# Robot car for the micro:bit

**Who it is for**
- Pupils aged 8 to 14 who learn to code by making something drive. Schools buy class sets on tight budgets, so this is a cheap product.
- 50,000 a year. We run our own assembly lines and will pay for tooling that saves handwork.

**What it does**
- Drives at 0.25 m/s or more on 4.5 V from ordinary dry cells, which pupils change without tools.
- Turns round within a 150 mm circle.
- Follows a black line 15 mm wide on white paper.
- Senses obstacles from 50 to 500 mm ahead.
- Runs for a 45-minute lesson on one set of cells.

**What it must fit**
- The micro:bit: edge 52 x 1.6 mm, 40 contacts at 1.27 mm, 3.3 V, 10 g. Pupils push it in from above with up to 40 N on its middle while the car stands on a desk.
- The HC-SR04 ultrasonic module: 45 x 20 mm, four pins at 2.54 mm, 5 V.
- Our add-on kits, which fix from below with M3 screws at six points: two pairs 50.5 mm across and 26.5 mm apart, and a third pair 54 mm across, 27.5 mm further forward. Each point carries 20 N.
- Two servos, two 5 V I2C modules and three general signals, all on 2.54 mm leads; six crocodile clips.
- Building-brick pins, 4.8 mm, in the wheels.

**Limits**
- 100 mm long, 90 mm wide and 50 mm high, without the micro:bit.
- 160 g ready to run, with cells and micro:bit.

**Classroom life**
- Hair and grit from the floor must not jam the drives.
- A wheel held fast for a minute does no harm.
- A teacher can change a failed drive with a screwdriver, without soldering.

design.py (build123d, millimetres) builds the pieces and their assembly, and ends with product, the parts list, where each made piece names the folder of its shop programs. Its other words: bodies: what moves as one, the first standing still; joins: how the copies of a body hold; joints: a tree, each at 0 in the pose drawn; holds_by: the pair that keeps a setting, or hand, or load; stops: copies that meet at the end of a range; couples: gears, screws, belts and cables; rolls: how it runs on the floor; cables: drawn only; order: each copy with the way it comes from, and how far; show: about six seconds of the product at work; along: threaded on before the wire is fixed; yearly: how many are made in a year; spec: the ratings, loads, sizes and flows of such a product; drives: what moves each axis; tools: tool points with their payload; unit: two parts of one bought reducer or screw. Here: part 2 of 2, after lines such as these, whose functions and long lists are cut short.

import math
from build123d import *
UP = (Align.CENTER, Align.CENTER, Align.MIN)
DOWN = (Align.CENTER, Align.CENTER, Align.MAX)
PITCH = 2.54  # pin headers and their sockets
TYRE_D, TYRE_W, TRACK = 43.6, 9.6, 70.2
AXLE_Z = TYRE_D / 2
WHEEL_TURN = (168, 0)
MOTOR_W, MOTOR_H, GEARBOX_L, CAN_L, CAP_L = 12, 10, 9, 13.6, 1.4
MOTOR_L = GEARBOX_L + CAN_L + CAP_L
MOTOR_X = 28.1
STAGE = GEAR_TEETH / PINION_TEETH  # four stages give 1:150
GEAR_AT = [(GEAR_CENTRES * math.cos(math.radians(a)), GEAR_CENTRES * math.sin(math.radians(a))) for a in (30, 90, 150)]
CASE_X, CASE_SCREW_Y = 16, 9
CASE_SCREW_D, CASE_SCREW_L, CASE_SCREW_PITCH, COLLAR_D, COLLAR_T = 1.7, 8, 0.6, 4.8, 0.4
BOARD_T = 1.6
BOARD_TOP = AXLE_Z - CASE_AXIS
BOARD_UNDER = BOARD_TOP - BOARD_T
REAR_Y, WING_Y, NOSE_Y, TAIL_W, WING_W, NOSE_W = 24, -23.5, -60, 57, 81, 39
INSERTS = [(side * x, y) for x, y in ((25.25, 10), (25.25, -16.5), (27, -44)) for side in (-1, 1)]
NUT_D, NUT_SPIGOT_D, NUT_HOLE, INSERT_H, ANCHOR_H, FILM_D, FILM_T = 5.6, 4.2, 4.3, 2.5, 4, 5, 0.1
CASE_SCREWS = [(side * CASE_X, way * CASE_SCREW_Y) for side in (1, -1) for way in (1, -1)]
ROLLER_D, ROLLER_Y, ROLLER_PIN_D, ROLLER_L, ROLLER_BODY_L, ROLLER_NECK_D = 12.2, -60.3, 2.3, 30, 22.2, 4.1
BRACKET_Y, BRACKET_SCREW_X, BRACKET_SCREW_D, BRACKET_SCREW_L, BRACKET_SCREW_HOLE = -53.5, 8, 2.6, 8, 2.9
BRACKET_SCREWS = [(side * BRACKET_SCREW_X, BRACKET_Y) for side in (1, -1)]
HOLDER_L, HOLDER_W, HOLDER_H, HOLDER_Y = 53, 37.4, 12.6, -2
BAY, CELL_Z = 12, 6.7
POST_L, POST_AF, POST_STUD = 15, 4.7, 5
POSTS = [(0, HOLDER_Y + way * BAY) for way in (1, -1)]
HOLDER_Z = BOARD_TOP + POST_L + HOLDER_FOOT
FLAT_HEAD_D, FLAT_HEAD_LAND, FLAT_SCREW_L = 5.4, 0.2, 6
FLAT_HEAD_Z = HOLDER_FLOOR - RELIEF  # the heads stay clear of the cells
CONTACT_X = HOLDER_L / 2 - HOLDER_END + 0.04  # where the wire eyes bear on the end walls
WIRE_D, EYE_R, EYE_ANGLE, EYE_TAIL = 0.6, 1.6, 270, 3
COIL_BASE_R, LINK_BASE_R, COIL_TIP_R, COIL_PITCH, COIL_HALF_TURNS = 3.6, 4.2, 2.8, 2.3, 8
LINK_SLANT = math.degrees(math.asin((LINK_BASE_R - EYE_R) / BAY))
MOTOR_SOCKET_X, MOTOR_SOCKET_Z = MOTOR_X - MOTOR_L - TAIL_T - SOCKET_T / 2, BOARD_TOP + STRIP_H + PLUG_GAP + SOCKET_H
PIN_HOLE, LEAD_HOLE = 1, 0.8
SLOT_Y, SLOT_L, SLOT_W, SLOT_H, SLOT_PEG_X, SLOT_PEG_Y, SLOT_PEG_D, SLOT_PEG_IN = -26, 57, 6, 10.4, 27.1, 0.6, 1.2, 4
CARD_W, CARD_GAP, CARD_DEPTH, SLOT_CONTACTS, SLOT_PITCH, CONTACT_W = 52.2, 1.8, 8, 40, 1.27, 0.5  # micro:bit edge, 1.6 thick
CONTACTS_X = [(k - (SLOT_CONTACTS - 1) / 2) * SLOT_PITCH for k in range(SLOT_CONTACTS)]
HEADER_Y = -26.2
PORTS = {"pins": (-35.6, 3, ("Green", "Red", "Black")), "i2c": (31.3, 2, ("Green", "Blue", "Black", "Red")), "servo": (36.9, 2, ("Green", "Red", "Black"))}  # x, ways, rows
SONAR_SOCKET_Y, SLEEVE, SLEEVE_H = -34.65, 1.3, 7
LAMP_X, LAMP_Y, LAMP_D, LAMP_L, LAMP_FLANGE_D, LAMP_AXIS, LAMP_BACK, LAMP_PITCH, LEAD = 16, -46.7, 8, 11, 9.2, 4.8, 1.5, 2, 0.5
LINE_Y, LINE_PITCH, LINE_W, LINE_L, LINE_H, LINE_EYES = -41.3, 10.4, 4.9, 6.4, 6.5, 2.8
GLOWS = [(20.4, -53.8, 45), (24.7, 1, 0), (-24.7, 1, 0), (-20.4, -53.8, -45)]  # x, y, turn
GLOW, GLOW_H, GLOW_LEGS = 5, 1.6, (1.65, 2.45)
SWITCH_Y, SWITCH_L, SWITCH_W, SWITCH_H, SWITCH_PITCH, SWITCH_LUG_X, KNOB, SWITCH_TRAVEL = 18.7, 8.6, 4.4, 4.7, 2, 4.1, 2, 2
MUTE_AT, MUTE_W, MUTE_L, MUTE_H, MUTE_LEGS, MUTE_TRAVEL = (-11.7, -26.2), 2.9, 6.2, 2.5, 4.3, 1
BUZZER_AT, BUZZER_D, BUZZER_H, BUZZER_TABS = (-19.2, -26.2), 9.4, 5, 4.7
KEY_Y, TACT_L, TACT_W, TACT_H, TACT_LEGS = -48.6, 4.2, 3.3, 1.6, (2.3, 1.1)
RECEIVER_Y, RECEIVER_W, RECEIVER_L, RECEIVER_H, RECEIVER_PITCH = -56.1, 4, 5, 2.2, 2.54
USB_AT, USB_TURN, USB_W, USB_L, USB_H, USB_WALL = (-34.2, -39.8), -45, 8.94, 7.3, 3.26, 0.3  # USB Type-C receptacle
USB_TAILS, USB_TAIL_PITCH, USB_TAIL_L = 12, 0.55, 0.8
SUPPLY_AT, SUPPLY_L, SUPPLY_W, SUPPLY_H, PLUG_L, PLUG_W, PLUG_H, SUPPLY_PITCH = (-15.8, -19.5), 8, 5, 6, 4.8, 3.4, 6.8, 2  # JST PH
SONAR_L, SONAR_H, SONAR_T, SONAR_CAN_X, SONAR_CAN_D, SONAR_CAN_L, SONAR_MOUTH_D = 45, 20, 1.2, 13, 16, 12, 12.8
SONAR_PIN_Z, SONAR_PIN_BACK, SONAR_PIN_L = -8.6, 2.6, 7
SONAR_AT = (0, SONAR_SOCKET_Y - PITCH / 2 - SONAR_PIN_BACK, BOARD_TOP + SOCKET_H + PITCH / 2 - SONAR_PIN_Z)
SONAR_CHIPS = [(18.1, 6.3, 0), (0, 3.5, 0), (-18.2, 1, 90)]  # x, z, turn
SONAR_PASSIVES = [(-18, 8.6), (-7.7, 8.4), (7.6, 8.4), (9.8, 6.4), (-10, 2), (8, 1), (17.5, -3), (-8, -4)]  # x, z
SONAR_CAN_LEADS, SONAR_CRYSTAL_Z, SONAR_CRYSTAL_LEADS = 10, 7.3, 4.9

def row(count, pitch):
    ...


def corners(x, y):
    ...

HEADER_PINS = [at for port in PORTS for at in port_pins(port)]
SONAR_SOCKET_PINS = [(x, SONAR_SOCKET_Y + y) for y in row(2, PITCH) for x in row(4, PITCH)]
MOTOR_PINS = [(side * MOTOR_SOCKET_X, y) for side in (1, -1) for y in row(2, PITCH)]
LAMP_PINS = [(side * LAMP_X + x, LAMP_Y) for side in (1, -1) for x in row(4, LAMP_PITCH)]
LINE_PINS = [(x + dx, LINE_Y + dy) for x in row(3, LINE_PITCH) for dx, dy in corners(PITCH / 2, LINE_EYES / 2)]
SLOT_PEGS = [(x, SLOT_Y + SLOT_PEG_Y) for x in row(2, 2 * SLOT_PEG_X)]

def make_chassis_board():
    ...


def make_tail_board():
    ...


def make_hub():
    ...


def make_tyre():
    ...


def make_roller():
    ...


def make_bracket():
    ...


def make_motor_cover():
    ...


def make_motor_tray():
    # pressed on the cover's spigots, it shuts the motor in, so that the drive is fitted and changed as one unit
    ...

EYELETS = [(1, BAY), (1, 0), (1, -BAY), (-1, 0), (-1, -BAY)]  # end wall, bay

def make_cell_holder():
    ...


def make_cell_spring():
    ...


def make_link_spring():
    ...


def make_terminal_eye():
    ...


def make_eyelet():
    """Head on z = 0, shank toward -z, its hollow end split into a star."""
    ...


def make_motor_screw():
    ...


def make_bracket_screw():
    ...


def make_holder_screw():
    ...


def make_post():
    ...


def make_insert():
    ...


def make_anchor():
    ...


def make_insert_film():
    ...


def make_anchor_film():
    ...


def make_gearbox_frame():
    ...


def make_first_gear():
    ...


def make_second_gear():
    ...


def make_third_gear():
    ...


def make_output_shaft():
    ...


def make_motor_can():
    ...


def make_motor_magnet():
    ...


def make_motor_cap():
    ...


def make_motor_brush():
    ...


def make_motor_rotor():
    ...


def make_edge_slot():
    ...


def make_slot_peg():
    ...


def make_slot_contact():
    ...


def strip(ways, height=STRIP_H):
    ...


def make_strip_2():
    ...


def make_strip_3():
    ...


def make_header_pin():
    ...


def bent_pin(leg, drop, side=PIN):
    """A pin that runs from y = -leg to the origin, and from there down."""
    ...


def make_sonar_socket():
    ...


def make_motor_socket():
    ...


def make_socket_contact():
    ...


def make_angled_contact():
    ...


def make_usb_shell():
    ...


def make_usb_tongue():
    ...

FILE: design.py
def make_usb_tails():
    with BuildPart() as tails:
        with Locations((0, USB_L / 2, 0)):
            with GridLocations(USB_TAIL_PITCH, 0, USB_TAILS, 1):
                Box(USB_TAIL_PITCH / 2, USB_TAIL_L, 0.2, align=(Align.CENTER, Align.MIN, Align.MIN))
            Box(USB_TAILS * USB_TAIL_PITCH, 0.15, 1, align=(Align.CENTER, Align.MIN, Align.MIN))
    return tails.part


def make_supply_socket():
    with BuildPart() as body:
        Box(SUPPLY_L, SUPPLY_W, SUPPLY_H, align=UP)
        with Locations((0, 0, SUPPLY_H)):
            Box(PLUG_L, PLUG_W, SUPPLY_H - 1.5, align=DOWN, mode=Mode.SUBTRACT)
            with Locations((0, -SUPPLY_W / 2)):
                Box(1.1, 2, SUPPLY_H - 1.5, align=DOWN, mode=Mode.SUBTRACT)
            with GridLocations(SUPPLY_L - 1.6, 0, 2, 1):
                Box(0.4, 2.6, 3, align=DOWN, mode=Mode.SUBTRACT)
        with Locations((0, 0, 1.5)), GridLocations(SUPPLY_PITCH, 0, 2, 1):
            Box(LEAD, LEAD, 3.4, align=UP)
    return body.part


def make_supply_plug():
    with BuildPart() as plug:
        with Locations((0, 0, 1.5)):
            Box(PLUG_L + 0.02, PLUG_W + 0.02, PLUG_H, align=UP)
            with Locations((0, -PLUG_W / 2)):
                Box(0.9, 1.4, PLUG_H, align=UP)
            with GridLocations(SUPPLY_PITCH, 0, 2, 1):
                Box(LEAD, LEAD, 3.6, align=UP, mode=Mode.SUBTRACT)
        with Locations((0, 0, 1.5 + PLUG_H)):
            Box(PLUG_L + 1, PLUG_W + 0.6, 0.8, align=DOWN)
            with GridLocations(SUPPLY_PITCH, 0, 2, 1):
                Box(1.4, 1.4, 2, align=DOWN, mode=Mode.SUBTRACT)
    return plug.part


# ---------------------------------------------------------------- lamps, sensors and switches (bought)

def make_headlight():
    with BuildPart() as lamp:
        with Locations(Location((0, -LAMP_BACK, LAMP_AXIS), (90, 0, 0))):
            Cylinder(LAMP_FLANGE_D / 2, 2, align=UP)
            Cylinder(LAMP_D / 2, LAMP_L - LAMP_D / 2, align=UP)
            with Locations((0, 0, LAMP_L - LAMP_D / 2)):
                Sphere(LAMP_D / 2)
            with GridLocations(LAMP_PITCH, 0, 4, 1):
                Box(LEAD, LEAD, 3, align=UP, mode=Mode.SUBTRACT)
    return lamp.part


def make_headlight_lead():
    return bent_pin(LAMP_BACK + 3, LAMP_AXIS + BOARD_T + 1, LEAD)


def make_line_sensor():
    with BuildPart() as sensor:
        Box(LINE_W, LINE_L, LINE_H, align=UP)
        with Locations((0, 0, LINE_H)), GridLocations(0, LINE_EYES, 1, 2):
            Hole(1.2, LINE_H)
        with GridLocations(PITCH, LINE_EYES, 2, 2):
            Box(LEAD, LEAD, 2, align=UP, mode=Mode.SUBTRACT)
    return sensor.part


def make_line_eye():
    with BuildPart() as eye:
        with Locations((0, 0, 2)):
            Cylinder(1.2, LINE_H - 2.1, align=UP)
        fillet(eye.edges().sort_by(Axis.Z)[-1], 1)
    return eye.part


def make_line_lead():
    with BuildPart() as lead:
        with Locations((0, 0, 2)):
            Box(LEAD, LEAD, 2 + BOARD_T + 1.3, align=DOWN)
    return lead.part


def make_glow_lamp():
    with BuildPart() as lamp:
        Box(GLOW, GLOW, GLOW_H, align=UP)
        with Locations((0, 0, GLOW_H)):
            Cone(1.8, 2, 0.25, align=DOWN, mode=Mode.SUBTRACT)
        with Locations(*corners(*GLOW_LEGS)):
            Box(0.9, 0.6, 0.9, align=UP)
    return lamp.part


def make_receiver():
    with BuildPart() as receiver:
        Box(RECEIVER_W, RECEIVER_L, RECEIVER_H, align=UP)
        chamfer(receiver.edges().group_by(Axis.Z)[-1], 0.2)
        with Locations((0, -0.7, RECEIVER_H)):
            Sphere(1.6)
    return receiver.part


def make_gull_wing():
    """A surface-mount leg; its origin is on the board, below where it leaves the body, and it points to +x."""
    with BuildPart() as leg:
        with BuildSketch(Plane.XZ):
            Polygon((0, 1), (0, 0.8), (0.35, 0.8), (0.55, 0), (1.4, 0), (1.4, 0.2), (0.72, 0.2), (0.52, 1), align=None)
        extrude(amount=LEAD / 2, both=True)
    return leg.part


def make_buzzer():
    with BuildPart() as buzzer:
        Cylinder(BUZZER_D / 2, BUZZER_H, align=UP)
        chamfer(buzzer.edges().sort_by(Axis.Z)[-1], 0.3)
        Box(5.7, 5.4, BUZZER_H - 0.3, align=(Align.MIN, Align.CENTER, Align.MIN))
        with Locations((5.7, 0, BUZZER_H - 1.6)):
            Box(3, 3.8, 1.2, mode=Mode.SUBTRACT)
        with GridLocations(0, 2 * BUZZER_TABS, 1, 2):
            Box(2, 1.8, 0.2, align=UP, mode=Mode.SUBTRACT)
    return buzzer.part


def make_buzzer_tab():
    with BuildPart() as tab:
        Box(2, 1.8, 0.2, align=UP)
    return tab.part


def make_tact_case():
    with BuildPart() as case:
        Box(TACT_L, TACT_W, TACT_H, align=UP)
        with Locations(*corners(*TACT_LEGS)):
            Box(0.7, 0.6, 0.6, align=UP)
        with BuildSketch(Plane.XY.offset(TACT_H)):
            SlotOverall(3, 2.2)
        extrude(amount=-0.8, mode=Mode.SUBTRACT)
    return case.part


def make_tact_button():
    with BuildPart() as button:
        with BuildSketch(Plane.XY.offset(TACT_H - 0.8)):
            SlotOverall(3, 2.2)
        extrude(amount=1.7)
        fillet(button.edges().group_by(Axis.Z)[-1], 0.25)
    return button.part


def make_switch_case():
    with BuildPart() as case:
        Box(SWITCH_L, SWITCH_W, SWITCH_H, align=UP)
        with Locations((0, 0, SWITCH_H / 2)):
            Box(2 * KNOB + SWITCH_TRAVEL, SWITCH_W - 0.8, 3.1, mode=Mode.SUBTRACT)
            with Locations((0, SWITCH_W / 2)):
                Box(KNOB + SWITCH_TRAVEL + 0.2, 1, KNOB + 0.1, mode=Mode.SUBTRACT)
        with GridLocations(SWITCH_PITCH, 0, 3, 1):
            Box(LEAD, LEAD, BOARD_T + 1, align=DOWN)
        with GridLocations(2 * SWITCH_LUG_X, 0, 2, 1):
            Box(0.4, 1.2, BOARD_T + 1, align=DOWN)
    return case.part


def make_switch_knob():
    reach = REAR_Y - SWITCH_Y + 0.2
    with BuildPart() as knob:
        with Locations((0, 0, SWITCH_H / 2)):
            Box(2 * KNOB, SWITCH_W - 0.85, 3.05)
            Box(KNOB, reach, KNOB, align=(Align.CENTER, Align.MIN, Align.CENTER))
            with Locations((0, reach + 0.2)):
                Box(0.8, 0.8, KNOB, rotation=(0, 0, 45), mode=Mode.SUBTRACT)
    return knob.part


def make_mute_case():
    with BuildPart() as case:
        Box(MUTE_W, MUTE_L, MUTE_H, align=UP)
        with Locations((0, 0, MUTE_H)):
            Box(1.15, 1.6 + MUTE_TRAVEL, 0.5, align=DOWN, mode=Mode.SUBTRACT)
            with Locations((0, 0, -0.5)):
                Box(1.85, 2.4 + MUTE_TRAVEL, 0.85, align=DOWN, mode=Mode.SUBTRACT)
    return case.part


def make_mute_slider():
    with BuildPart() as slider:
        with Locations((0, 0, MUTE_H - 1.33)):
            Box(1.8, 2.4, 0.8, align=UP)
            Box(1.1, 1.5, 1.9, align=UP)
    return slider.part


def make_mute_leg():
    with BuildPart() as leg:
        with BuildSketch(Plane.XZ):
            Polygon((0, 1.3), (0, 1.05), (0.4, 1.05), (0.7, 0), (2, 0), (2, 0.25), (0.9, 0.25), (0.6, 1.3), align=None)
        extrude(amount=0.6, both=True)
    return leg.part


# ---------------------------------------------------------------- ultrasonic module (bought)

def make_sonar_board():
    with BuildPart() as board:
        with BuildSketch(Plane.XZ):
            RectangleRounded(SONAR_L, SONAR_H, 0.4)
            with GridLocations(SONAR_L - 3.6, SONAR_H - 3.4, 2, 2):
                Circle(0.9, mode=Mode.SUBTRACT)
            with Locations(*[(x, SONAR_PIN_Z) for x in row(4, PITCH)]):
                Circle(PIN_HOLE / 2, mode=Mode.SUBTRACT)
        extrude(amount=SONAR_T)
    return board.part


def make_sonar_can():
    with BuildPart() as can:
        Cylinder(SONAR_CAN_D / 2, SONAR_CAN_L, align=UP)
        fillet(can.edges().filter_by(GeomType.CIRCLE), 0.5)
        with Locations((0, 0, SONAR_CAN_L)):
            Hole(SONAR_MOUTH_D / 2, 7)
        with Locations((0, 0, SONAR_CAN_L - 7)):
            Cone(1, 3.5, 3.5, align=UP)
    return can.part


def make_sonar_mesh():
    with BuildPart() as mesh:
        with BuildSketch(Plane.XY.offset(SONAR_CAN_L - 0.7)):
            Circle(SONAR_MOUTH_D / 2)
            with Locations(*[at for at in GridLocations(0.9, 0.9, 14, 14).local_locations if at.position.length < SONAR_MOUTH_D / 2 - 0.5]):
                Rectangle(0.4, 0.4, mode=Mode.SUBTRACT)
        extrude(amount=0.2)
    return mesh.part


def make_sonar_crystal():
    with BuildPart() as crystal:
        with BuildSketch():
            SlotOverall(11, 4.4)
        extrude(amount=0.5)
        with BuildSketch():
            SlotOverall(10.2, 3.7)
        extrude(amount=3.5)
        fillet(crystal.edges().group_by(Axis.Z)[-1], 0.4)
    return crystal.part


def make_sonar_chip():
    with BuildPart() as chip:
        with Locations((0, 0, 0.3)):
            Box(8.65, 3.9, 1.3, align=UP)
        chamfer(chip.edges().group_by(Axis.Z)[-1], 0.2)
    return chip.part


def make_sonar_chip_legs():
    with BuildPart() as legs:
        Box(8, 3, 0.3, align=UP)
        with GridLocations(SLOT_PITCH, 0, 7, 1):
            Box(0.45, 6, 0.3, align=UP)
    return legs.part


def make_sonar_passive():
    with BuildPart() as chip:
        Box(1.6, 0.8, 0.8, align=UP)
    return chip.part


def soldered_lead(d, height):
    """A lead's cropped end in its cone of solder."""
    with BuildPart() as lead:
        Cone(d, d / 3, 0.6 * height, align=UP)
        Cylinder(d / 3, height, align=UP)
    return lead.part


def make_sonar_can_lead():
    return soldered_lead(1.1, 2.4)


def make_sonar_crystal_lead():
    return soldered_lead(0.6, 1.4)


def make_sonar_strip():
    return strip(4, SONAR_PIN_BACK - 0.6)


def make_sonar_pin():
    return bent_pin(SONAR_PIN_BACK + SONAR_T + 1, SONAR_PIN_L)


# ---------------------------------------------------------------- where the pieces stand

def on_top(x, y, turn=0):
    return Location((x, y, BOARD_TOP), (0, 0, turn))


def beneath(x, y, turn=0):
    return Location((x, y, BOARD_UNDER), (0, 0, turn)) * Rot(0, 180, 0)


def on_wall(end, bay, turn=0):
    """On the inside of a holder's end wall, z along the cell."""
    return Location((end * CONTACT_X, HOLDER_Y + bay, HOLDER_Z + CELL_Z), (0, -end * 90, turn))


def behind_sonar(x, z, turn=0):
    return Location(SONAR_AT) * Location((x, 0, z), (-90, 0, turn))


def strips(colour, ways):
    return [on_top(x, HEADER_Y - k * PITCH) for x, count, rows in PORTS.values() for k, shade in enumerate(rows) if (shade, count) == (colour, ways)]


SIDES = [Rot(0, 0, 0), Rot(0, 0, 180)]  # left, right
MOTORS = [side * Location((MOTOR_X, 0, AXLE_Z), (0, 90, 0)) for side in SIDES]
WHEELS = [side * Location((TRACK / 2, 0, AXLE_Z), (0, 90, turn)) for side, turn in zip(SIDES, WHEEL_TURN)]
TAILS = [side * Plane((MOTOR_X - MOTOR_L, 0, AXLE_Z), x_dir=(0, -1, 0), z_dir=(-1, 0, 0)).location for side in SIDES]
CASES = [side * on_top(CASE_X, 0) for side in SIDES]
MOTOR_HEADERS = [side * on_top(MOTOR_SOCKET_X, 0, 90) for side in SIDES]
MOTOR_SOCKETS = [side * Location((MOTOR_SOCKET_X, 0, MOTOR_SOCKET_Z), (0, 0, 90)) * Rot(0, 180, 0) for side in SIDES]
PLUS_EYES = [on_wall(1, BAY, 180), on_wall(1, -BAY, 140)]  # rear bay, front bay
MINUS_SPRINGS = [on_wall(1, 0), on_wall(-1, -BAY, 180)]  # middle bay, front bay
LINES = [beneath(x, LINE_Y) for x in row(3, LINE_PITCH)]
SONAR = Location(SONAR_AT)
SONAR_CANS = [SONAR * Location((x, -SONAR_T, 0), (90, 0, 0)) for x in row(2, 2 * SONAR_CAN_X)]
SONAR_BACKS = [behind_sonar(*at) for at in SONAR_CHIPS]

if __name__ == "__main__":
    hub, tyre, cover, tray, tail_board = make_hub(), make_tyre(), make_motor_cover(), make_motor_tray(), make_tail_board()
    frame, output_shaft, can, cap, rotor = make_gearbox_frame(), make_output_shaft(), make_motor_can(), make_motor_cap(), make_motor_rotor()
    first_gear, second_gear, third_gear, magnet, brush = make_first_gear(), make_second_gear(), make_third_gear(), make_motor_magnet(), make_motor_brush()
    motor_screw, bracket_screw, holder_screw, post = make_motor_screw(), make_bracket_screw(), make_holder_screw(), make_post()
    insert, insert_film, anchor, anchor_film = make_insert(), make_insert_film(), make_anchor(), make_anchor_film()
    cell_spring, terminal_eye, eyelet = make_cell_spring(), make_terminal_eye(), make_eyelet()
    slot_contact, strip_2, strip_3, header_pin = make_slot_contact(), make_strip_2(), make_strip_3(), make_header_pin()
    motor_socket, angled_contact, socket_contact, slot_peg = make_motor_socket(), make_angled_contact(), make_socket_contact(), make_slot_peg()
    headlight, headlight_lead, glow_lamp = make_headlight(), make_headlight_lead(), make_glow_lamp()
    line_sensor, line_eye, line_lead = make_line_sensor(), make_line_eye(), make_line_lead()
    gull_wing, buzzer_tab, mute_leg = make_gull_wing(), make_buzzer_tab(), make_mute_leg()
    sonar_can, sonar_mesh, sonar_chip, sonar_chip_legs, sonar_pin = make_sonar_can(), make_sonar_mesh(), make_sonar_chip(), make_sonar_chip_legs(), make_sonar_pin()
    sonar_passive, sonar_can_lead, sonar_crystal_lead = make_sonar_passive(), make_sonar_can_lead(), make_sonar_crystal_lead()
    assembly = Compound(children=[
        Location((0, 0, BOARD_UNDER)) * make_chassis_board(),  # Chassis board-1
        *[beneath(*at) * insert for at in INSERTS],  # Insert
        *[beneath(*at) * insert_film for at in INSERTS],  # Insert film
        *[beneath(*at) * anchor for at in POSTS],  # Anchor
        *[beneath(*at) * anchor_film for at in POSTS],  # Anchor film
        *[place * hub for place in WHEELS],  # Hub
        *[place * tyre for place in WHEELS],  # Tyre
        *[place * tray for place in CASES],  # Motor tray
        *[place * cover for place in CASES],  # Motor cover
        *[beneath(*at) * motor_screw for at in CASE_SCREWS],  # Motor screw
        *[place * frame for place in MOTORS],  # Gearbox frame
        *[place * Rot(0, 0, turn) * output_shaft for place, turn in zip(MOTORS, WHEEL_TURN)],  # Output shaft
        *[place * Pos(*GEAR_AT[0]) * first_gear for place in MOTORS],  # First gear
        *[place * Pos(*GEAR_AT[1]) * second_gear for place in MOTORS],  # Second gear
        *[place * Pos(*GEAR_AT[2]) * third_gear for place in MOTORS],  # Third gear
        *[place * can for place in MOTORS],  # Motor can
        *[place * cap for place in MOTORS],  # Motor cap
        *[place * rotor for place in MOTORS],  # Motor rotor
        *[place * half * magnet for place in MOTORS for half in SIDES],  # Motor magnet
        *[place * half * brush for place in MOTORS for half in SIDES],  # Motor brush
        *[place * tail_board for place in TAILS],  # Tail board
        *[place * motor_socket for place in MOTOR_SOCKETS],  # Motor socket
        *[place * Pos(x, 0) * angled_contact for place in MOTOR_SOCKETS for x in row(2, PITCH)],  # Motor socket contact
        Location((0, BRACKET_Y, BOARD_UNDER)) * make_bracket(),  # Roller bracket-1
        Location((0, ROLLER_Y, ROLLER_D / 2)) * make_roller(),  # Roller-1
        *[on_top(*at) * bracket_screw for at in BRACKET_SCREWS],  # Bracket screw
        *[on_top(*at) * post for at in POSTS],  # Post
        Location((0, HOLDER_Y, HOLDER_Z)) * make_cell_holder(),  # Cell holder-1
        *[Location((*at, HOLDER_Z + FLAT_HEAD_Z), (0, 0, turn)) * holder_screw for at, turn in zip(POSTS, (45, 0))],  # Holder screw
        *[place * cell_spring for place in MINUS_SPRINGS],  # Cell spring
        on_wall(-1, 0, 90 - LINK_SLANT) * make_link_spring(),  # Link spring-1
        *[place * terminal_eye for place in PLUS_EYES],  # Terminal eye
        *[on_wall(end, bay) * Pos(0, 0, WIRE_D) * eyelet for end, bay in EYELETS],  # Eyelet
        on_top(*SUPPLY_AT) * make_supply_socket(),  # Supply socket-1
        on_top(*SUPPLY_AT) * make_supply_plug(),  # Supply plug-1
        on_top(0, SLOT_Y) * make_edge_slot(),  # Edge slot-1
        *[on_top(x, SLOT_Y) * slot_contact for x in CONTACTS_X],  # Slot contact
        *[on_top(*at) * slot_peg for at in SLOT_PEGS],  # Slot peg
        *[place * strip_3 for place in strips("Green", 3)],  # Green strip 3
        *[place * strip_3 for place in strips("Red", 3)],  # Red strip 3
        *[place * strip_3 for place in strips("Black", 3)],  # Black strip 3
        *[place * strip_2 for place in strips("Green", 2)],  # Green strip 2
        *[place * strip_2 for place in strips("Red", 2)],  # Red strip 2
        *[place * strip_2 for place in strips("Black", 2) + MOTOR_HEADERS],  # Black strip 2
        *[place * strip_2 for place in strips("Blue", 2)],  # Blue strip 2
        *[on_top(*at) * header_pin for at in HEADER_PINS + MOTOR_PINS],  # Header pin
        on_top(0, SONAR_SOCKET_Y) * make_sonar_socket(),  # Sonar socket-1
        *[on_top(*at) * socket_contact for at in SONAR_SOCKET_PINS],  # Sonar socket contact
        on_top(*USB_AT, USB_TURN) * make_usb_shell(),  # USB shell-1
        on_top(*USB_AT, USB_TURN) * make_usb_tongue(),  # USB tongue-1
        on_top(*USB_AT, USB_TURN) * make_usb_tails(),  # USB tails-1
        *[on_top(side * LAMP_X, LAMP_Y) * headlight for side in (1, -1)],  # Headlight
        *[on_top(*at) * Pos(0, 0, LAMP_AXIS) * headlight_lead for at in LAMP_PINS],  # Headlight lead
        *[beneath(*at) * glow_lamp for at in GLOWS],  # Underside lamp
        *[place * line_sensor for place in LINES],  # Line sensor
        *[place * Pos(0, LINE_EYES / 2) * line_eye for place in LINES],  # Line emitter
        *[place * Pos(0, -LINE_EYES / 2) * line_eye for place in LINES],  # Line detector
        *[beneath(*at) * line_lead for at in LINE_PINS],  # Line sensor lead
        on_top(0, RECEIVER_Y) * make_receiver(),  # Remote receiver-1
        *[on_top(0, RECEIVER_Y) * side * Pos(RECEIVER_W / 2, y) * gull_wing for side in SIDES for y in row(2, RECEIVER_PITCH)],  # Receiver leg
        beneath(*BUZZER_AT) * make_buzzer(),  # Buzzer-1
        *[beneath(*BUZZER_AT) * Pos(0, y) * buzzer_tab for y in row(2, 2 * BUZZER_TABS)],  # Buzzer tab
        on_top(0, KEY_Y) * make_tact_case(),  # Key case-1
        on_top(0, KEY_Y) * make_tact_button(),  # Key button-1
        on_top(0, SWITCH_Y) * make_switch_case(),  # Power switch-1
        on_top(-SWITCH_TRAVEL / 2, SWITCH_Y) * make_switch_knob(),  # Power knob-1
        beneath(*MUTE_AT) * make_mute_case(),  # Mute switch-1
        beneath(*MUTE_AT) * Pos(0, MUTE_TRAVEL / 2) * make_mute_slider(),  # Mute slider-1
        *[beneath(*MUTE_AT, turn) * Pos(MUTE_L / 2, 0) * mute_leg for turn in (90, 270)],  # Mute leg
        SONAR * make_sonar_board(),  # Sonar board-1
        *[place * sonar_can for place in SONAR_CANS],  # Sonar can
        *[place * Rot(0, 0, 45) * sonar_mesh for place in SONAR_CANS],  # Sonar mesh
        SONAR * Location((0, -SONAR_T, SONAR_CRYSTAL_Z), (90, 0, 0)) * make_sonar_crystal(),  # Sonar crystal-1
        *[place * sonar_chip for place in SONAR_BACKS],  # Sonar chip
        *[place * sonar_chip_legs for place in SONAR_BACKS],  # Sonar chip legs
        *[behind_sonar(*at) * sonar_passive for at in SONAR_PASSIVES],  # Sonar passive
        *[behind_sonar(*at) * sonar_can_lead for at in corners(SONAR_CAN_X, SONAR_CAN_LEADS / 2)],  # Sonar can lead
        *[behind_sonar(x, SONAR_CRYSTAL_Z) * sonar_crystal_lead for x in row(2, SONAR_CRYSTAL_LEADS)],  # Sonar crystal lead
        SONAR * Location((0, 0, SONAR_PIN_Z), (-90, 0, 0)) * make_sonar_strip(),  # Sonar strip-1
        *[SONAR * Pos(x, SONAR_PIN_BACK, SONAR_PIN_Z) * sonar_pin for x in row(4, PITCH)],  # Sonar pin
    ])


def copies(name, last, first=1):
    return [f"{name}-{k}" for k in range(first, last + 1)]


def made(name, material, finish):
    return {"folder": name.lower().replace(" ", "_"), "material": material, "finish": finish}


def bought(unit, material, finish, grams=None, **more):
    return {"bought": unit, "material": material, "finish": finish, **({"grams": grams} if grams else {}), **more}


def m3(male, start, end):
    return {"male": male, "d": 3, "pitch": 0.5, "from": [0, 0, start], "to": [0, 0, end]}


def put(names, way, travel):
    return {"put": names, "from": way, "travel": travel}


def soldered(names, board="Chassis board-1"):
    return [[name, board, "solder"] for name in names]


def header_joins():
    used, pins = [], iter(ALL_HEADER_PINS)
    for _, ways, rows in [*PORTS.values(), (MOTOR_SOCKET_X, 2, ("Black", "Black"))]:
        for colour in rows:
            used.append(f"{colour} strip {ways}")
            yield from ([next(pins), f"{used[-1]}-{used.count(used[-1])}", "press"] for _ in range(ways))


def motor_parts(k):
    return [f"{part} {kind}-{k}" for part, kinds in (("Gearbox", ["frame"]), ("Output", ["shaft"]), ("Motor", ["can", "cap", "rotor"])) for kind in kinds] + \
        [f"{stage} gear-{k}" for stage in GEARS] + copies("Motor magnet", 2 * k, 2 * k - 1) + copies("Motor brush", 2 * k, 2 * k - 1)


def cable(d, finish, *points):
    return {"d": d, "finish": finish, "through": [["chassis", list(at), list(way)] for at, way in points]}

GEARMOTOR = "N20 DC motor 4.5 V, 20000 rpm, 0.53 A at stall, with 1:150 spur gearbox"
SONAR_UNIT = "HC-SR04 ultrasonic module 5 V 15 mA"
SLOT_UNIT = "micro:bit edge connector, upright, 40 contacts at 1.27"
HEADER_UNIT = "pin header 2.54, straight, 3 A"
TAIL_UNIT = "socket strip 2.54, right angle, 2 ways, 8.5 long, 3 A"
HOLDER_UNIT = "battery holder 3 x AAA (UM-4 x 3), open, with contacts and leads"
USB_UNIT = "USB Type-C receptacle, 16 contacts"
LINE_UNIT = "ITR20001 reflective infrared sensor"
LAMP_UNIT = "RGB LED 8 mm diffused, common anode, 20 mA"
NUT_UNIT = "solder nut M3 x 2.5 with pick-up film"
ANCHOR_UNIT = "solder nut M3 x 4 with pick-up film"
GEARS = ("First", "Second", "Third")
HANDS = {"left": (1, 1), "right": (2, -1)}  # copy number, side
ABOVE, BELOW = [0, 0, 1], [0, 0, -1]
STRIPS = [name for colour in ("Green", "Red", "Black") for name in (f"{colour} strip 3-1", *copies(f"{colour} strip 2", 2))] + ["Blue strip 2-1", *copies("Black strip 2", 4, 3)]
ALL_HEADER_PINS = copies("Header pin", len(HEADER_PINS + MOTOR_PINS))
HOLDER_PARTS = ["Cell holder-1", *copies("Cell spring", 2), "Link spring-1", *copies("Terminal eye", 2), *copies("Eyelet", len(EYELETS))]
SONAR_PARTS = ["Sonar board-1", "Sonar crystal-1", "Sonar strip-1", *copies("Sonar can", 2), *copies("Sonar mesh", 2), *copies("Sonar chip", 3), *copies("Sonar chip legs", 3), *copies("Sonar pin", 4),
               *copies("Sonar passive", len(SONAR_PASSIVES)), *copies("Sonar can lead", 4), *copies("Sonar crystal lead", 2)]
PLUG_TOP = BOARD_TOP + 1.5 + PLUG_H
LINK_START, RED_END = ((place * Pos(EYE_TAIL, -EYE_R, WIRE_D / 2)).position for place in PLUS_EYES)
BLACK_END, LINK_END = ((place * Rot(0, 0, turn) * Pos(COIL_BASE_R, 0, WIRE_D / 2)).position for place, turn in zip(MINUS_SPRINGS, (240, 165)))

product = {
    "name": "V5 micro:bit robot car",
    "yearly": 50000,
    "pieces": {
        "Chassis board": made("Chassis board", "FR4", "black"),
        "Tail board": made("Tail board", "FR4", "black"),
        "Hub": made("Hub", "ABS", "white plastic"),
        "Tyre": made("Tyre", "rubber NR", "black rubber"),
        "Motor tray": made("Motor tray", "ABS", "black plastic"),
        "Motor cover": made("Motor cover", "ABS", "black plastic"),
        "Roller bracket": made("Roller bracket", "acetal (POM)", "white plastic"),
        "Roller": made("Roller", "acetal (POM)", "white plastic"),
        "Cell holder": bought(HOLDER_UNIT, "PP", "black plastic"),
        "Cell spring": bought(HOLDER_UNIT, "spring steel", "nickel", flexible=True),
        "Link spring": bought(HOLDER_UNIT, "spring steel", "nickel", flexible=True),
        "Terminal eye": bought(HOLDER_UNIT, "brass", "nickel"),
        "Eyelet": bought(HOLDER_UNIT, "brass", "nickel"),
        "Motor screw": bought(f"washer-head tapping screw PWA {CASE_SCREW_D} x {CASE_SCREW_L}", "steel", "nickel",
                              threads=[{"male": True, "d": CASE_SCREW_D, "pitch": -CASE_SCREW_PITCH, "from": [0, 0, 0], "to": [0, 0, -CASE_SCREW_L]}]),
        "Bracket screw": {"bought": f"TAPPING {BRACKET_SCREW_D}x{BRACKET_SCREW_L}", "finish": "zinc steel"},
        "Holder screw": bought("ISO 7046 countersunk cross-head screw M3 x 6, with nylon locking patch", "steel", "zinc steel", threads=[m3(True, -1.4, -FLAT_SCREW_L)]),
        "Post": bought("hexagon standoff M3 x 15 + 5, male-female, with locking patch", "brass", "brass", threads=[m3(True, 0, -POST_STUD), m3(False, POST_L, POST_L - POST_STUD)]),
        "Anchor": bought(ANCHOR_UNIT, "brass", "tin", threads=[m3(False, -BOARD_T, ANCHOR_H)]),
        "Anchor film": bought(ANCHOR_UNIT, "polyimide", "#d9a21b plastic", 0.003),
        "Insert": bought(NUT_UNIT, "brass", "tin", threads=[m3(False, -BOARD_T, INSERT_H)]),
        "Insert film": bought(NUT_UNIT, "polyimide", "#d9a21b plastic", 0.003),
        "Gearbox frame": bought(GEARMOTOR, "brass", "brass", 2.6),
        "Output shaft": bought(GEARMOTOR, "steel", "steel", 0.87),
        **{f"{stage} gear": bought(GEARMOTOR, "steel", "steel", 0.14) for stage in GEARS},
        "Motor can": bought(GEARMOTOR, "steel", "zinc steel", 2.1),
        "Motor cap": bought(GEARMOTOR, "PA6", "black plastic", 0.2),
        "Motor rotor": bought(GEARMOTOR, "steel", "copper", 2.1),
        "Motor magnet": bought(GEARMOTOR, "ferrite", "dark grey", 0.55),
        "Motor brush": bought(GEARMOTOR, "phosphor bronze", "tin", 0.02),
        "Motor socket": bought(TAIL_UNIT, "PBT", "black plastic"),
        "Motor socket contact": bought(TAIL_UNIT, "phosphor bronze", "tin"),
        "Supply socket": bought("JST PH socket, 2 ways, upright, surface mount, 2 A", "PA6", "#efe9d8 plastic", 0.3),
        "Supply plug": bought("JST PHR-2 plug on a red and a black 26 AWG lead, 2 A", "PA6", "white plastic", 0.15),
        "Edge slot": bought(SLOT_UNIT, "LCP", "#3b3e45 plastic", 3.9),
        "Slot peg": bought(SLOT_UNIT, "brass", "tin"),
        "Slot contact": bought(SLOT_UNIT, "phosphor bronze", "tin"),
        **{f"{colour} strip {ways}": bought(HEADER_UNIT, "PBT", f"{shade} plastic")
           for colour, shade, sizes in (("Green", "#9dbb58", (2, 3)), ("Red", "#d23a44", (2, 3)), ("Black", "black", (2, 3)), ("Blue", "#2a62c4", (2,))) for ways in sizes},
        "Header pin": bought(HEADER_UNIT, "brass", "gold"),
        "Sonar socket": bought("socket strip 2.54, 2 x 4 ways, 8.5 high", "PBT", "black plastic"),
        "Sonar socket contact": bought("socket strip 2.54, 2 x 4 ways, 8.5 high", "phosphor bronze", "tin"),
        "USB shell": bought(USB_UNIT, "stainless steel", "stainless steel", 0.4),
        "USB tongue": bought(USB_UNIT, "LCP", "black plastic", 0.15),
        "USB tails": bought(USB_UNIT, "copper", "tin"),
        "Headlight": bought(LAMP_UNIT, "epoxy", "#dfe2e8 plastic", 0.6),
        "Headlight lead": bought(LAMP_UNIT, "steel", "tin"),
        "Underside lamp": bought("WS2812B addressable RGB LED 5050, 5 V", "PPA", "white plastic", 0.1),
        "Line sensor": bought(LINE_UNIT, "PC", "black plastic"),
        "Line emitter": bought(LINE_UNIT, "epoxy", "clear", 0.03),
        "Line detector": bought(LINE_UNIT, "epoxy", "#14141c plastic", 0.03),
        "Line sensor lead": bought(LINE_UNIT, "steel", "tin"),
        "Remote receiver": bought("IRM-H638T infrared remote receiver 38 kHz 3.3 V", "epoxy", "black plastic", 0.1),
        "Receiver leg": bought("IRM-H638T infrared remote receiver 38 kHz 3.3 V", "copper", "tin"),
        "Buzzer": bought("magnetic buzzer 9.4 x 5, side port, 3.6 V 80 mA", "LCP", "#41464e plastic", 0.7),
        "Buzzer tab": bought("magnetic buzzer 9.4 x 5, side port, 3.6 V 80 mA", "brass", "tin"),
        "Key case": bought("tactile switch 4.2 x 3.3, 50 mA", "stainless steel", "stainless steel", 0.06),
        "Key button": bought("tactile switch 4.2 x 3.3, 50 mA", "PA6", "#e9e6da plastic"),
        "Power switch": bought("slide switch SPDT, right angle, with detent, 50 V 0.5 A", "steel", "nickel", 0.4),
        "Power knob": bought("slide switch SPDT, right angle, with detent, 50 V 0.5 A", "PA6", "black plastic"),
        "Mute switch": bought("DIP switch, 1 way, with detent, 25 mA", "PPS", "black plastic"),
        "Mute slider": bought("DIP switch, 1 way, with detent, 25 mA", "PA6", "#efe9d8 plastic"),
        "Mute leg": bought("DIP switch, 1 way, with detent, 25 mA", "brass", "tin"),
        "Sonar board": bought(SONAR_UNIT, "FR4", "#1f4f9e paint", 2.2),
        "Sonar can": bought(SONAR_UNIT, "aluminium", "aluminium", 2.3, inside="black plastic"),
        "Sonar mesh": bought(SONAR_UNIT, "PA6", "black plastic", 0.03),
        "Sonar crystal": bought(SONAR_UNIT, "steel", "nickel", 0.55),
        "Sonar chip": bought(SONAR_UNIT, "epoxy", "black plastic", 0.1),
        "Sonar chip legs": bought(SONAR_UNIT, "copper", "tin", 0.05),
        "Sonar passive": bought(SONAR_UNIT, "ceramic", "#b9a27c plastic"),
        "Sonar can lead": bought(SONAR_UNIT, "brass", "tin"),
        "Sonar crystal lead": bought(SONAR_UNIT, "brass", "tin"),
        "Sonar strip": bought(SONAR_UNIT, "PBT", "black plastic", 0.07),
        "Sonar pin": bought(SONAR_UNIT, "brass", "tin", 0.04),
    },
    "bodies": {
        "chassis": ["Chassis board-1"],
        **{f"{hand} wheel": [f"Hub-{k}", f"Tyre-{k}", f"Output shaft-{k}"] for hand, (k, _) in HANDS.items()},
        **{f"{hand} rotor": [f"Motor rotor-{k}"] for hand, (k, _) in HANDS.items()},
        **{f"{hand} {stage.lower()} gear": [f"{stage} gear-{k}"] for hand, (k, _) in HANDS.items() for stage in GEARS},
        "roller": ["Roller-1"],
        "power knob": ["Power knob-1"],
        "mute slider": ["Mute slider-1"],
    },
    "joins": [
        *soldered(copies("Insert", 6) + copies("Anchor", 2) + copies("Slot contact", SLOT_CONTACTS) + ALL_HEADER_PINS),
        *soldered(copies("Sonar socket contact", 8) + copies("Headlight lead", 8) + copies("Line sensor lead", 12)),
        *soldered(copies("Underside lamp", 4) + copies("Receiver leg", 4) + copies("Buzzer tab", 2) + copies("Mute leg", 2) + copies("Slot peg", 2)),
        *soldered(["Supply socket-1", "USB shell-1", "USB tails-1", "Key case-1", "Power switch-1"]),
        *[join for k in (1, 2) for join in soldered(copies("Motor brush", 2 * k, 2 * k - 1) + copies("Motor socket contact", 2 * k, 2 * k - 1), f"Tail board-{k}")],
        ["Supply plug-1", "Supply socket-1", "press"],
        *[[pin, f"Motor socket contact-{k}", "press"] for pin, k in zip(ALL_HEADER_PINS[len(HEADER_PINS):], (2, 1, 3, 4))],
        *[[f"Sonar pin-{k}", f"Sonar socket contact-{k}", "press"] for k in range(1, 5)],
        *header_joins(),
        *[[f"{nut} film-{k + 1}", f"{nut}-{k + 1}", "glue"] for nut, places in (("Insert", INSERTS), ("Anchor", POSTS)) for k in range(len(places))],  # the placer's nozzle holds a nut by its film
        *[[tab, "Buzzer-1", "glue"] for tab in copies("Buzzer tab", 2)],
        ["Roller-1", "Roller bracket-1", "snap"],
        *[[f"Motor tray-{k}", f"Motor cover-{k}", "press"] for k in (1, 2)],
        *[[f"Hub-{k}", f"Output shaft-{k}", "press"] for k in (1, 2)],
        *[[f"Tyre-{k}", f"Hub-{k}", "press"] for k in (1, 2)],  # stretched by 2 %, over the rim's rib and into its notches
    ],
    "joints": [
        *[{"name": f"{hand} wheel", "type": "hinge", "on": "chassis", "moves": f"{hand} wheel", "at": [side * MOTOR_X, 0, AXLE_Z], "axis": [1, 0, 0]} for hand, (_, side) in HANDS.items()],
        *[{"name": f"{hand} rotor", "type": "hinge", "on": "chassis", "moves": f"{hand} rotor", "at": [side * (MOTOR_X - GEARBOX_L), 0, AXLE_Z], "axis": [1, 0, 0]} for hand, (_, side) in HANDS.items()],
        *[{"name": f"{hand} {stage.lower()} gear", "type": "hinge", "on": "chassis", "moves": f"{hand} {stage.lower()} gear", "at": list((MOTORS[k - 1] * Pos(*at, -6)).position), "axis": [1, 0, 0]}
          for hand, (k, _) in HANDS.items() for stage, at in zip(GEARS, GEAR_AT)],
        {"name": "roller", "type": "hinge", "on": "chassis", "moves": "roller", "at": [0, ROLLER_Y, ROLLER_D / 2], "axis": [1, 0, 0]},
        {"name": "power switch", "type": "slide", "on": "chassis", "moves": "power knob", "at": [0, SWITCH_Y, BOARD_TOP + SWITCH_H / 2], "axis": [1, 0, 0], "range": [0, SWITCH_TRAVEL],
         "holds_by": ["Power knob-1", "Power switch-1"]},
        {"name": "mute switch", "type": "slide", "on": "chassis", "moves": "mute slider", "at": [*MUTE_AT, BOARD_UNDER - MUTE_H / 2], "axis": [0, -1, 0], "range": [0, MUTE_TRAVEL],
         "holds_by": ["Mute slider-1", "Mute switch-1"]},
    ],
    "stops": [
        *[{"joint": "power switch", "at": at, "between": ["Power knob-1", "Power switch-1"]} for at in (0, SWITCH_TRAVEL)],
        *[{"joint": "mute switch", "at": at, "between": ["Mute slider-1", "Mute switch-1"]} for at in (0, MUTE_TRAVEL)],
    ],
    "couples": [
        {"follows": f"{hand} {follows}", "drive": f"{hand} {drive}", "ratio": -STAGE, "between": [f"{pinion}-{k}", f"{gear}-{k}"], "unit": True}
        for hand, (k, _) in HANDS.items()
        for follows, drive, pinion, gear in (("third gear", "wheel", "Third gear", "Output shaft"), ("second gear", "third gear", "Second gear", "Third gear"),
                                             ("first gear", "second gear", "First gear", "Second gear"), ("rotor", "first gear", "Motor rotor", "First gear"))
    ],
    # 2 mN m/A x (0.29 A at the driver's limit - 0.04 A idle) x 150 through four meshes at 0.9 gives 0.049 N m; the tyres slip at about 0.01
    "drives": [{"joint": f"{hand} wheel", "by": [f"Motor can-{k}", f"Motor rotor-{k}"], "rated": 0.025, "peak": 0.049, "speed": 133 * 6, "brake": False} for hand, (k, _) in HANDS.items()],
    "tools": [{"on": "Edge slot-1", "at": [0, SLOT_Y, BOARD_TOP + SLOT_H], "payload_kg": 0.01},  # the coding board
              {"on": "Cell holder-1", "at": [0, HOLDER_Y, HOLDER_Z + CELL_Z], "payload_kg": 0.035}],  # three cells
    "rolls": {"along": [0, -1, 0], "wheels": [["left wheel", "Tyre-1"], ["right wheel", "Tyre-2"], ["roller", "Roller-1"]]},
    # Rails. BAT: three AAA cells, 3.5 to 5 V, 2 A at most, by the red and black leads to J1, the resettable fuse F1 (2 A), reverse-polarity transistors
    # and load transistors. The power switch works the gates of these, and so cuts the drives. Loads: motors 0.58, converter 0.82, servos 0.4, buzzer 0.04 = 1.84 A.
    # SERVO: from BAT through F2 (0.75 A) with 100 uF, for the two servo ports; a starting servo doesn't load the 5 V rail.
    # +5V: boost converter U2, 1 A (coil 2.9 A, rectifier 2 A). Loads: underside lamps 0.24, headlights 0.04, U3 0.25, PORT 0.1 = 0.63 A.
    # PORT: from +5V through F3 (0.2 A), for the ultrasonic module and the I2C ports. +3V3: regulator U3, 0.25 A, from +5V or USB, for the slot, controller U1 and sensors.
    # I2C: 3.3 V between the slot and U1; the dual transistor Q11 lifts both lines to PORT for the two I2C ports.
    # USB: 5 V at J2; its supply and both data lines each have a TVS diode to ground beside the socket.
    "cables": [
        # the holder's own leads
        cable(1.2, "red plastic", (RED_END, (-0.4, 0.3, -1)), ((23.4, -9.7, HOLDER_Z + 0.6), (0, 0, -1)), ((23.6, -14, 26), (0, -1, -0.3)),
              ((17.5, -19.5, 24.6), (-1, 0, 0)), ((-4, -19.4, 28.2), (-1, 0, 0.1)), ((SUPPLY_AT[0] + 6, -19.4, 28.4), (-1, 0, 0)), ((SUPPLY_AT[0] + 1, SUPPLY_AT[1], PLUG_TOP - 1), (0, 0, -1))),
        cable(1.2, "black plastic", (BLACK_END, (-0.5, -0.2, -1)), ((22.8, -6.6, HOLDER_Z + 0.6), (-0.3, -0.5, -1)), ((20.6, -12, 28), (-0.2, -1, -0.1)),
              ((14, -18.6, 28.4), (-1, -0.1, 0.1)), ((-4, -19, 30.2), (-1, 0, 0)), ((SUPPLY_AT[0] + 5, -19.2, 30.2), (-1, 0, 0)), ((SUPPLY_AT[0] - 1, SUPPLY_AT[1], PLUG_TOP - 1), (0, 0, -1))),
        # the link from the rear bay's plus to the front bay's spring runs under the floor
        cable(0.9, "black plastic", (LINK_START, (-0.4, 0, -1)), ((23.7, 11.4, HOLDER_Z + 1.2), (-0.3, -0.15, -1)), ((22.6, 7.8, 29.3), (-0.3, -1, 0)), ((18, 2.4, 29.6), (-1, -0.8, 0)),
              ((2, -8, 29.6), (-1, 0, 0)), ((-18, -8.2, 29.6), (-1, -0.2, 0)), ((-22.6, -11.2, 29.3), (-0.3, -1, 0)), ((-23.7, -14.8, HOLDER_Z + 1.2), (-0.3, -0.15, 1)), (LINK_END, (-0.4, 0, 1))),
    ],
    "order": [
        {"put": ["Chassis board-1"]},
        # each side's surface parts are placed and reflowed in one pass; listed one by one
        put(copies("Insert", 6) + copies("Insert film", 6), BELOW, 10),
        put(copies("Anchor", 2) + copies("Anchor film", 2), BELOW, 10),
        put(copies("Underside lamp", 4), BELOW, 10),
        put(["Buzzer-1", *copies("Buzzer tab", 2)], BELOW, 10),
        put(["Mute switch-1", "Mute slider-1", *copies("Mute leg", 2)], BELOW, 10),
        put(["Edge slot-1", *copies("Slot contact", SLOT_CONTACTS), *copies("Slot peg", 2)], ABOVE, 15),
        put(["Supply socket-1"], ABOVE, 15),
        put(["USB shell-1", "USB tongue-1", "USB tails-1"], ABOVE, 15),
        put(["Key case-1", "Key button-1"], ABOVE, 15),
        put(["Remote receiver-1", *copies("Receiver leg", 4)], ABOVE, 15),
        put(STRIPS + ALL_HEADER_PINS, ABOVE, 15),
        put(["Sonar socket-1", *copies("Sonar socket contact", 8)], ABOVE, 15),
        put(["Power switch-1", "Power knob-1"], ABOVE, 15),
        put(copies("Line sensor", 3) + copies("Line emitter", 3) + copies("Line detector", 3) + copies("Line sensor lead", 12), BELOW, 15),
        put(copies("Headlight", 2) + copies("Headlight lead", 8), ABOVE, 15),
        # each drive is built in its upturned cover; on the board, its spigots and its plug hold it until the screws are in
        *[step for hand, (k, side) in HANDS.items() for step in (
            {"group": f"{hand} tail", "steps": [{"put": [f"Tail board-{k}"]}, put([f"Motor socket-{k}", *copies("Motor socket contact", 2 * k, 2 * k - 1)], [-side, 0, 0], 8)]},
            {"group": f"{hand} motor", "steps": [{"put": [f"Motor cover-{k}"]}, put(motor_parts(k), BELOW, 20), put([f"Motor tray-{k}"], BELOW, 15), put([f"@{hand} tail"], [-side, 0, 0], 10)]},
            put([f"@{hand} motor"], ABOVE, 25))],
        put(copies("Motor screw", 4), BELOW, 15),
        put(["Roller bracket-1"], BELOW, 15),
        put(copies("Bracket screw", 2), ABOVE, 20),
        put(["Roller-1"], BELOW, 15),
        put(copies("Post", 2), ABOVE, 25),
        put(["Supply plug-1"], ABOVE, 15),
        put(HOLDER_PARTS, ABOVE, 25),
        put(copies("Holder screw", 2), ABOVE, 20),
        *[step for hand, (k, side) in HANDS.items() for step in (
            {"group": f"{hand} wheel", "steps": [{"put": [f"Hub-{k}"]}, put([f"Tyre-{k}"], [-side, 0, 0], 15)]},
            put([f"@{hand} wheel"], [side, 0, 0], 20))],
        put(SONAR_PARTS, ABOVE, 25),
    ],
    "show": [
        {"light": True, "seconds": 0.5},
        {"move": {"roll": 300}, "seconds": 2.5},
        {"move": {"roll": 0}, "seconds": 2.5},
        {"move": {"power switch": SWITCH_TRAVEL}, "seconds": 0.5},
    ],
    # 88 g is an estimate, the sum of board 28, motors 22, wheels 14, holder 12, roller 3 and ultrasonic module 9
    "spec": {"size": [82, 90, 44], "grams": 88, "volts": 4.5, "mates": [["Insert-1", "M3"]]},
}
